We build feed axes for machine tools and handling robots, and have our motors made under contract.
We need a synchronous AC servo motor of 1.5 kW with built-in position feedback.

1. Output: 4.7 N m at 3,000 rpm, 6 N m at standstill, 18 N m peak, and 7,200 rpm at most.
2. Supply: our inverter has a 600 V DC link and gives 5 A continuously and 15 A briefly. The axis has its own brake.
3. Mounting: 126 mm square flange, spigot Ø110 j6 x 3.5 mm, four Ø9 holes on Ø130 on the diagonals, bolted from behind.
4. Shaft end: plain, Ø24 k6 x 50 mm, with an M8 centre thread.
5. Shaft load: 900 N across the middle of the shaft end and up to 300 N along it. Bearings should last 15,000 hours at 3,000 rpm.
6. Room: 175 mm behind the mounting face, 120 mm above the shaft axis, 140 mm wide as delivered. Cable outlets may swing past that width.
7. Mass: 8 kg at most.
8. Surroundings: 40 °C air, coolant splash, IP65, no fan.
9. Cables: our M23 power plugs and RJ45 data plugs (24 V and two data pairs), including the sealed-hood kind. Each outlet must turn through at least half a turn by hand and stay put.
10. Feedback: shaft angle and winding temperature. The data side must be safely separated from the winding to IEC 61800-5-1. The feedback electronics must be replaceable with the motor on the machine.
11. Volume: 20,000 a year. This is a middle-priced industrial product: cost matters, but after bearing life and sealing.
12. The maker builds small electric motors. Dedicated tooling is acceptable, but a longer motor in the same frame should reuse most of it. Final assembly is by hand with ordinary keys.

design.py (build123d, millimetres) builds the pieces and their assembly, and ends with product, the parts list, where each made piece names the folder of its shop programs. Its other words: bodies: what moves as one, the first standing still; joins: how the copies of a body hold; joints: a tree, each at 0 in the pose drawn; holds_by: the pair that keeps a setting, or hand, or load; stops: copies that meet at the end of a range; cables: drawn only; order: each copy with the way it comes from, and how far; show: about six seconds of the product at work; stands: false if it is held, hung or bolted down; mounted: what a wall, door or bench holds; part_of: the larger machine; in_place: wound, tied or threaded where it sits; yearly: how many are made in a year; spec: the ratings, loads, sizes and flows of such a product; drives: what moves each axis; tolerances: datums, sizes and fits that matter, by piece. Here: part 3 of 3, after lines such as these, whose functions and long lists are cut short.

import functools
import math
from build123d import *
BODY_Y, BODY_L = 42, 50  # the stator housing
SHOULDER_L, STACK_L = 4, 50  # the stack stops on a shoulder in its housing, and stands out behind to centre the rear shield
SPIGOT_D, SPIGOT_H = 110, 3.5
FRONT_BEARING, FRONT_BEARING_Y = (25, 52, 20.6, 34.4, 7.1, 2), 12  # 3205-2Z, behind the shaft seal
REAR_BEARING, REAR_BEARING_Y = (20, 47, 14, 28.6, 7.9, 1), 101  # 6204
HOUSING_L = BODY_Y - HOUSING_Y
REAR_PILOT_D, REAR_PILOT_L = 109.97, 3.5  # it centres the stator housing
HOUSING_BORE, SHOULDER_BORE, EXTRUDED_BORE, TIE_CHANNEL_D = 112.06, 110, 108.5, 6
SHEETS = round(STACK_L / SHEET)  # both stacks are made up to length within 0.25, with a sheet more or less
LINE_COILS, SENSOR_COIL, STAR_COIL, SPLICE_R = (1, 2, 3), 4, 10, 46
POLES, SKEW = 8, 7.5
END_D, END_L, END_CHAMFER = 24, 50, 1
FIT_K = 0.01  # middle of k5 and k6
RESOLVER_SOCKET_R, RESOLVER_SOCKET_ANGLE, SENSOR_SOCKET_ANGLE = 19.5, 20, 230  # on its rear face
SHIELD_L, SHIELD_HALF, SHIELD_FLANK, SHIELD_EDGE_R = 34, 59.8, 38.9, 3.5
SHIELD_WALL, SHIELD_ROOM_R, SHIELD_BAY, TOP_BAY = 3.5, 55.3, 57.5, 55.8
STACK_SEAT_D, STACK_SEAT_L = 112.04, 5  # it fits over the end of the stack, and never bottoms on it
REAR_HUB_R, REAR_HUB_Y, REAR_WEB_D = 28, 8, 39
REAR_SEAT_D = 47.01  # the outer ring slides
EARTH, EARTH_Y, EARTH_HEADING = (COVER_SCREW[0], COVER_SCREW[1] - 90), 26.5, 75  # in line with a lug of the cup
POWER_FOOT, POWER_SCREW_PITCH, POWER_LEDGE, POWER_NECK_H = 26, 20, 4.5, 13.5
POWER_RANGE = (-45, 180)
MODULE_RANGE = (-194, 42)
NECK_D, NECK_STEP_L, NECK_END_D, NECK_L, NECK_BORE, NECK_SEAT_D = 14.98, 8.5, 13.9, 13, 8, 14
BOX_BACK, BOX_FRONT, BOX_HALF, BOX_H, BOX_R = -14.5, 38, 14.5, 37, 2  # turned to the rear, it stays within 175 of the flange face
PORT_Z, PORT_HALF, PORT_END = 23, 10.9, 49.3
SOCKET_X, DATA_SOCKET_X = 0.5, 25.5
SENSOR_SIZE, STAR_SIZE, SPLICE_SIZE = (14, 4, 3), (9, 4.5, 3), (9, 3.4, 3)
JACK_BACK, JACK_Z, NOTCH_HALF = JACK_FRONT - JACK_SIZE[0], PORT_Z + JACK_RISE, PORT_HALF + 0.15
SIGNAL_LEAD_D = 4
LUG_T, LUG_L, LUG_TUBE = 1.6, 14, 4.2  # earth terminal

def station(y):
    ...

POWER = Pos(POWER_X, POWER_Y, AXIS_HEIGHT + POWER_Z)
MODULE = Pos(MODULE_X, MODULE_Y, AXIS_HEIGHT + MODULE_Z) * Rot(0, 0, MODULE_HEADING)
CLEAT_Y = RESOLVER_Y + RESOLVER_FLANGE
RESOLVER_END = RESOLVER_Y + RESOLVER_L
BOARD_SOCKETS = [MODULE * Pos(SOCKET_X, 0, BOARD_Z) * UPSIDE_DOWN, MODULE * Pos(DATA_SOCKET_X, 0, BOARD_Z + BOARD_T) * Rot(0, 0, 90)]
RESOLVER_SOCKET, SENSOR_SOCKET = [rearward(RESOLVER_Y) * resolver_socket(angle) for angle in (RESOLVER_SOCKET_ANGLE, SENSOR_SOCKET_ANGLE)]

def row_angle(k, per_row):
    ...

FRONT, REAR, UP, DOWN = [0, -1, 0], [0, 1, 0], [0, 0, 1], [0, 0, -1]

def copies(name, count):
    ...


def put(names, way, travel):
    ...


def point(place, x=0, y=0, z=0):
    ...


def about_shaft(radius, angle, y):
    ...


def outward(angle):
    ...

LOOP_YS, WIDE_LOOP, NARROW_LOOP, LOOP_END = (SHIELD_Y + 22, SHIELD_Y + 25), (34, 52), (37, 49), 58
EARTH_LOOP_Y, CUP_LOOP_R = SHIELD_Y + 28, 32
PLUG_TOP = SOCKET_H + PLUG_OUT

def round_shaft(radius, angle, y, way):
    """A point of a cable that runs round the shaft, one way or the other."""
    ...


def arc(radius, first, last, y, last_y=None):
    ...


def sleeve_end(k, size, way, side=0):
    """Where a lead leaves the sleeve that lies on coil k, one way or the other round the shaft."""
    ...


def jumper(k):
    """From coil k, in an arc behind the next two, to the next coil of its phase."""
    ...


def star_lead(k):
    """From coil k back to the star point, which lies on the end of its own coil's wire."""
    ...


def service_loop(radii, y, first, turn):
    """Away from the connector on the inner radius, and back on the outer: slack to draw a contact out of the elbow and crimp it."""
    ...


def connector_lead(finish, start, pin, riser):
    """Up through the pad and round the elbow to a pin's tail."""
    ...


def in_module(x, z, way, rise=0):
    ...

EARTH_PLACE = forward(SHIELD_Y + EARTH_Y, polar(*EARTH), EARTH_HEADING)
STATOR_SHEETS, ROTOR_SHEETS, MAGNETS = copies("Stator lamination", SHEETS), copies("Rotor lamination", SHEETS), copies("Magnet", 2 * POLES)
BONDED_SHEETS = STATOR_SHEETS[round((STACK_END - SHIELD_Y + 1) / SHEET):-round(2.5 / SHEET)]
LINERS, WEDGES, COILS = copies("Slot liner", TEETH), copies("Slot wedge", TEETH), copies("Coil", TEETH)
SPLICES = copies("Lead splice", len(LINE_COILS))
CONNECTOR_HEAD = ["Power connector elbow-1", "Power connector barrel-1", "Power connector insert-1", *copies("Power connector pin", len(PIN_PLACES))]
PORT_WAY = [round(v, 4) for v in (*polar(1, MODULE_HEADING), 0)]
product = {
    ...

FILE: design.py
    "joins": [
        # class 180 epoxy fills the gap round the stack and cures at 100 C, so the bond is pressed when cold and unstrained at full load
        *[[name, "Stator housing-1", "glue"] for name in BONDED_SHEETS],
        *[[name, "Stator housing-1", "press"] for name in copies("Dowel", 2)],
        # flange sealant, which only seals; the tie screws hold these faces
        ["Stator housing-1", "Rear shield-1", "glue"], ["Stator housing-1", "Front housing-1", "glue"],
        # bonding varnish and impregnating resin, which wets every face; one neighbour of each is named
        *[[a, b, "glue"] for a, b in zip(STATOR_SHEETS, STATOR_SHEETS[1:])],
        *[[name, "End insulator-1", "glue"] for name in LINERS], *[[wedge, liner, "glue"] for wedge, liner in zip(WEDGES, LINERS)],
        ["End insulator-1", STATOR_SHEETS[-1], "glue"], ["End insulator-2", STATOR_SHEETS[0], "glue"],
        *[[name, end, "glue"] for name in COILS for end in copies("End insulator", 2)],
        ["Winding sensor-1", COILS[SENSOR_COIL], "glue"], ["Star point-1", COILS[STAR_COIL], "glue"],  # the resin soaks their glass-fibre braid
        *[[name, COILS[k], "glue"] for name, k in zip(SPLICES, LINE_COILS)],  # laced down, they anchor the power leads
        ["Rating plate-1", "Stator housing-1", "glue"],
        ["Shaft seal-1", "Front flange-1", "press"],  # its rubber coat is 0.3 over size, and drawn as fitted
        # the sheets and the rear ring are pressed on a straight knurl, which is drawn plain
        *[[name, "Shaft-1", "press"] for name in ["Seal sleeve-1", "Front bearing inner ring-1", "Rear bearing inner ring-1",
                                                  *copies("Balance ring", 2), *ROTOR_SHEETS]],
        # each magnet is glued to all fifty sheets under it, and the bandage to the magnets too
        *[[name, ROTOR_SHEETS[SHEETS // 4 + (k >= POLES) * SHEETS // 2], "glue"] for k, name in enumerate(MAGNETS)],
        *[["Bandage-1", name, "glue"] for name in copies("Balance ring", 2)],
        ["Circlip-1", "Shaft-1", "snap"],
        ["Data socket-1", "Module housing-1", "glue"],  # potting resin fills the gap all round, and seals the port with or without a plug
        *[[name, "Interface board-1", "solder"] for name in copies("Lead socket", 2)],
        *[[plug, socket, "snap"] for plug, socket in zip(copies("Lead plug", 3), [*copies("Lead socket", 2), "Resolver stator-1"])],
        ["Sensor plug-1", "Resolver stator-1", "snap"], ["Tolerance ring-1", "Module base-1", "snap"],
        ["Port cap-1", "Module housing-1", "press"], ["Neck bush-1", "Module base-1", "press"],
        ["Power lead bush-1", "Rear shield-1", "press"],
    ],
    "joints": [
        {"name": "shaft", "type": "hinge", "on": "frame", "moves": "rotor", "at": point(station(FRONT_BEARING_Y)), "axis": FRONT},
        # the connector turns to within a few degrees of the module, either way
        {"name": "connector swivel", "type": "hinge", "on": "frame", "moves": "power connector", "at": point(POWER, z=POWER_NECK_H), "axis": UP,
         "range": list(POWER_RANGE), "holds_by": ["Power connector elbow-1", "Power connector foot-1"]},
        # the tolerance ring holds the module with about 2 N m, and earths it
        {"name": "module swivel", "type": "hinge", "on": "frame", "moves": "sensor module", "at": point(MODULE), "axis": UP,
         "range": list(MODULE_RANGE), "holds_by": ["Tolerance ring-1", "Module foot-1"]},
    ],
    "stops": [{"joint": "module swivel", "at": MODULE_RANGE[0], "between": ["Module base-1", "Power connector foot-1"]},
              {"joint": "module swivel", "at": MODULE_RANGE[1], "between": ["Module housing-1", "Power connector elbow-1"]}],
    "drives": [{"joint": "shaft", "by": ["Coil-1", "Magnet-1"], "rated": 4.7, "peak": 18, "speed": 18000, "brake": False}],
    # Signal: 24 V 0.1 A and two data pairs by the RJ45 socket and its flat lead; the board makes 5 V and 3.3 V from it.
    #   The module's screened lead is plugged into the resolver, under the rear cover. Six cores excite the resolver with 2.5 V and read it,
    #   two pass on to the winding sensor. Both screens end on the module's case. There is no brake and no fan.
    "cables": [
        *[jumper(k) for k in range(LINE_COILS[0], STAR_COIL)],
        *[star_lead(k) for k in (STAR_COIL + 1, STAR_COIL + 2)],
        connector_lead("black rubber", [sleeve_end(1, SPLICE_SIZE, 1), ["frame", about_shaft(44, 61, LOOP_YS[0] - 0.5), outward(241)],
                                        *service_loop(NARROW_LOOP, LOOP_YS[0], 50, 18),
                                        ["frame", about_shaft(49.5, 67, LOOP_YS[0] - 4), [-0.5, -0.5, 0.7]]], 1, (4, 2.8)),
        connector_lead("brown rubber", [sleeve_end(2, SPLICE_SIZE, 1), ["frame", about_shaft(42, 88, LOOP_YS[0] - 0.5), outward(268)],
                                        *service_loop(WIDE_LOOP, LOOP_YS[0], 72, 18)], 2, (1.6, 4.4)),
        connector_lead("grey rubber", [sleeve_end(3, SPLICE_SIZE, -1), round_shaft(46, 86, LOOP_YS[1] - 1, -1),
                                       *service_loop(NARROW_LOOP, LOOP_YS[1], 62, 24)], 3, (-4, 2.8)),
        connector_lead("green rubber", [["frame", point(EARTH_PLACE, LUG_L - 3, 0, LUG_TUBE / 2 + 0.1), outward(EARTH_HEADING)],
                                        round_shaft(50, 14, EARTH_LOOP_Y, 1), *arc(35, 38, 54, EARTH_LOOP_Y),
                                        ["frame", about_shaft(44, 78, EARTH_LOOP_Y - 1), outward(90)]], 0, (-1.6, 4.4)),
        # down the neck and through the window into the cup, where its slack lies, away from the winding
        {"d": SIGNAL_LEAD_D, "finish": "grey rubber", "through": [
            ["sensor module", point(BOARD_SOCKETS[0], z=PLUG_TOP), DOWN], ["sensor module", point(MODULE), DOWN],
            ["frame", point(MODULE, z=-NECK_L - 6), DOWN], ["frame", about_shaft(36, 120, CLEAT_Y + 3.5), [0.3, 0.7, -0.65]],
            *arc(CUP_LOOP_R, 95, 63, RESOLVER_END - 9, RESOLVER_END - 4), round_shaft(CUP_LOOP_R + 1.5, 40, RESOLVER_END, -1),
            ["frame", point(RESOLVER_SOCKET, z=PLUG_TOP), outward(RESOLVER_SOCKET_ANGLE + 180)]]},
        {"d": 2, "finish": "white rubber", "through": [
            sleeve_end(SENSOR_COIL, SENSOR_SIZE, 1), ["frame", about_shaft(47.5, 151, LOOP_YS[0] - 1), REAR],
            ["frame", about_shaft(41, 143, LOOP_YS[1] + 1), [0.8, 0.4, 0]],
            ["frame", about_shaft(34.5, 134, CLEAT_Y - SHIELD_WALL), REAR], ["frame", about_shaft(34, 134, CLEAT_Y + 2), REAR],
            *arc(CUP_LOOP_R, 152, 200, RESOLVER_END - 11, RESOLVER_END - 3), round_shaft(CUP_LOOP_R + 1, 218, RESOLVER_END + 1, 1),
            ["frame", point(SENSOR_SOCKET, z=PLUG_TOP), outward(SENSOR_SOCKET_ANGLE + 180)]]},
        # its loop lets the housing be lifted off the base
        {"d": 1, "finish": "grey plastic", "through": [
            in_module(JACK_BACK, PORT_Z + 2, -1), in_module(DATA_SOCKET_X - 4, BOX_H - 6, -1), in_module(6, BOX_H - 6, -1), in_module(1, BOX_H - 11, 0, -1),
            in_module(6, BOX_H - 16, 1), in_module(DATA_SOCKET_X - 4, BOX_H - 10.5, 1), ["sensor module", point(BOARD_SOCKETS[1], z=PLUG_TOP), DOWN]]},
    ],
    "order": [
        {"group": "stator", "steps": [
            {"put": STATOR_SHEETS[:1]}, *[put(name, FRONT, 5) for name in STATOR_SHEETS[1:]],
            put(LINERS, FRONT, 60), put("End insulator-1", FRONT, 15), put("End insulator-2", REAR, 15),
            {"put": COILS, "in_place": "wound"}, put(WEDGES, FRONT, 80), put(["Winding sensor-1", "Star point-1", *SPLICES], REAR, 15),
            put("Stator housing-1", FRONT, 70), put("Dowel-1", FRONT, 20), put("Dowel-2", REAR, 20)]},
        {"group": "rotor and flange", "steps": [
            {"put": ["Shaft-1"]}, *[put(name, REAR, 110) for name in ["Balance ring-1", *ROTOR_SHEETS, "Balance ring-2"]],
            *[put(name, outward(row_angle(k, POLES) + 360 / POLES * k), 10) for k, name in enumerate(MAGNETS)],
            {"put": ["Bandage-1"], "in_place": "wound"},
            put(["Rear bearing inner ring-1", "Rear bearing outer ring-1"], REAR, 50), put("Circlip-1", REAR, 35),
            put("Bearing plate-1", FRONT, 85), put(["Front bearing inner ring-1", "Front bearing outer ring-1"], FRONT, 80),
            put("Seal sleeve-1", FRONT, 65),
            put("Front flange-1", FRONT, 80), put(copies("Hub screw seal", 4), FRONT, 20), put(copies("Hub screw", 4), FRONT, 40),
            put("Shaft seal-1", FRONT, 60)]},
        # the module is built, closed and tested on the bench; its lead is drawn through the neck before the upper plug is pinned
        {"group": "board", "steps": [{"put": ["Interface board-1"]}, put("Lead socket-1", DOWN, 10), put("Lead socket-2", UP, 10),
                                     put("Lead plug-1", DOWN, 10), put("Lead plug-2", UP, 10)]},
        {"group": "port", "steps": [{"put": ["Module housing-1"]}, put("Data socket-1", PORT_WAY, 20)]},
        {"group": "module", "steps": [
            {"put": ["Module base-1"]}, put("Neck bush-1", UP, 30), put("Tolerance ring-1", DOWN, 12), put("Neck O-ring-1", DOWN, 10),
            put("Module seal-1", UP, 20), put("@board", UP, 20), put(copies("Board screw", 2), UP, 20),
            put("@port", UP, 35), put(copies("Module screw", 4), DOWN, 25), put("Port cap-1", PORT_WAY, 15)]},
        # the connector comes with its screws captive under its head; they are driven through the flutes, with the head at 45 degrees either way
        {"group": "connector", "steps": [{"put": ["Power connector foot-1"]}, put(copies("Connector screw", 4), UP, 20), put(CONNECTOR_HEAD, UP, 20)]},
        {"group": "housing", "steps": [{"put": ["Front housing-1"]}, put("Flange O-ring-1", FRONT, 10)]},
        {"put": ["Rear shield-1"]}, put("Power lead bush-1", UP, 10), put("Earth terminal-1", FRONT, 35),
        put("Earth washer-1", FRONT, 35), put("Earth screw-1", FRONT, 40),
        # as the stator comes on, its power leads go up through the pad, and the sensor's lead straight through the window
        put("@stator", FRONT, 25), put("@housing", FRONT, 25), put(copies("Tie washer", 4), FRONT, 25), put(copies("Tie screw", 4), FRONT, 100),
        put("Connector O-ring-1", UP, 10), put("@connector", UP, 20),
        put("Wave spring-1", FRONT, 110), put("@rotor and flange", FRONT, 140), put(copies("Flange screw", 8), FRONT, 35),
        put(["Resolver rotor-1", "Resolver stator-1"], REAR, 35), put("Resolver nut-1", REAR, 15),
        put(copies("Resolver cleat", 3), REAR, 30), put(copies("Cleat screw", 3), REAR, 35),
        # the plug of the module's lead drops through the foot, and is drawn into the open cup by the window
        put("Module foot-1", UP, 10), put(copies("Foot screw", 4), UP, 15), put("@module", UP, 20), put("Neck set screw-1", REAR, 12),
        *[{"put": [name], "path": [[round(4 * v, 3) for v in outward(angle)], [0, 15, 0]]}
          for name, angle in (("Lead plug-3", RESOLVER_SOCKET_ANGLE), ("Sensor plug-1", SENSOR_SOCKET_ANGLE))],
        {"group": "cover", "steps": [{"put": ["Rear cover-1"]}, put("Cover O-ring-1", FRONT, 10)]}, put("@cover", REAR, 10),
        put(copies("Cover screw", 4), REAR, 15),
        put("Rating plate-1", UP, 5),
    ],
    "show": [
        {"move": {"connector swivel": 110, "module swivel": -110}, "seconds": 1.2},
        {"move": {"shaft": 1080}, "seconds": 2, "steady": True}, {"move": {"shaft": 720}, "seconds": 0.8}, {"move": {"shaft": 1440}, "seconds": 1},
        {"move": {"connector swivel": 0, "module swivel": 0}, "seconds": 1.2},
    ],
    "tolerances": {
        "Front flange": {"features": [
            {"at": [0, -SPIGOT_H / 2, SPIGOT_D / 2], "size": [-0.009, 0.013], "ra": 1.6},  # j6, by a fine cut with a diamond tool
            {"at": [0, FRONT_BEARING_Y + 5, FRONT_BEARING[1] / 2], "size": "H7", "position": 0.03, "ra": 0.8}]},
        "Front housing": {"features": [{"at": [0, HOUSING_L + REAR_PILOT_L / 2, REAR_PILOT_D / 2], "size": "js7", "position": 0.03}]},
        "Stator housing": {"features": [{"at": [0, SHOULDER_L / 2, SHOULDER_BORE / 2], "size": "H7"},
                                        {"at": [0, BODY_L / 2, HOUSING_BORE / 2], "size": "JS7", "position": 0.03}]},
        "Rear shield": {"datums": [[SHIELD_HALF, 0, 0], point(Rot(0, -45, 0), STACK_SEAT_D / 2, STACK_SEAT_L / 2)],
                        "features": [{"at": [0, REAR_HUB_Y + 5, REAR_SEAT_D / 2], "size": "JS7", "position": 0.04, "ra": 0.8}]},
        "Shaft": {"features": [  # the end k6, the bearing seats k5
            {"at": [0, y, (d + FIT_K) / 2], "size": [round(0.002 - FIT_K, 3), round(most - FIT_K, 3)], "ra": 0.4}
            for y, d, most in ((-END_L / 2, END_D, 0.015), (FRONT_BEARING_Y + 5, FRONT_BEARING[0], 0.011),
                               (REAR_BEARING_Y + 5, REAR_BEARING[0], 0.011))]},
    },
    "stands": False,
    "mounted": ["Front flange-1"],
    "part_of": "machine axis",
    "spec": {"grams": 7100, "volts": 600, "watts": 1500, "ip": 65, "rpm": 7200,
             "mates": [["Front flange-1", "PCD 130"], ["Shaft-1", "M8"]],
             "loads": [{"on": "Shaft-1", "newtons": 900, "way": DOWN, "at": point(station(-END_L / 2))}, {"joint": "shaft", "newton_metres": 18}]},
}
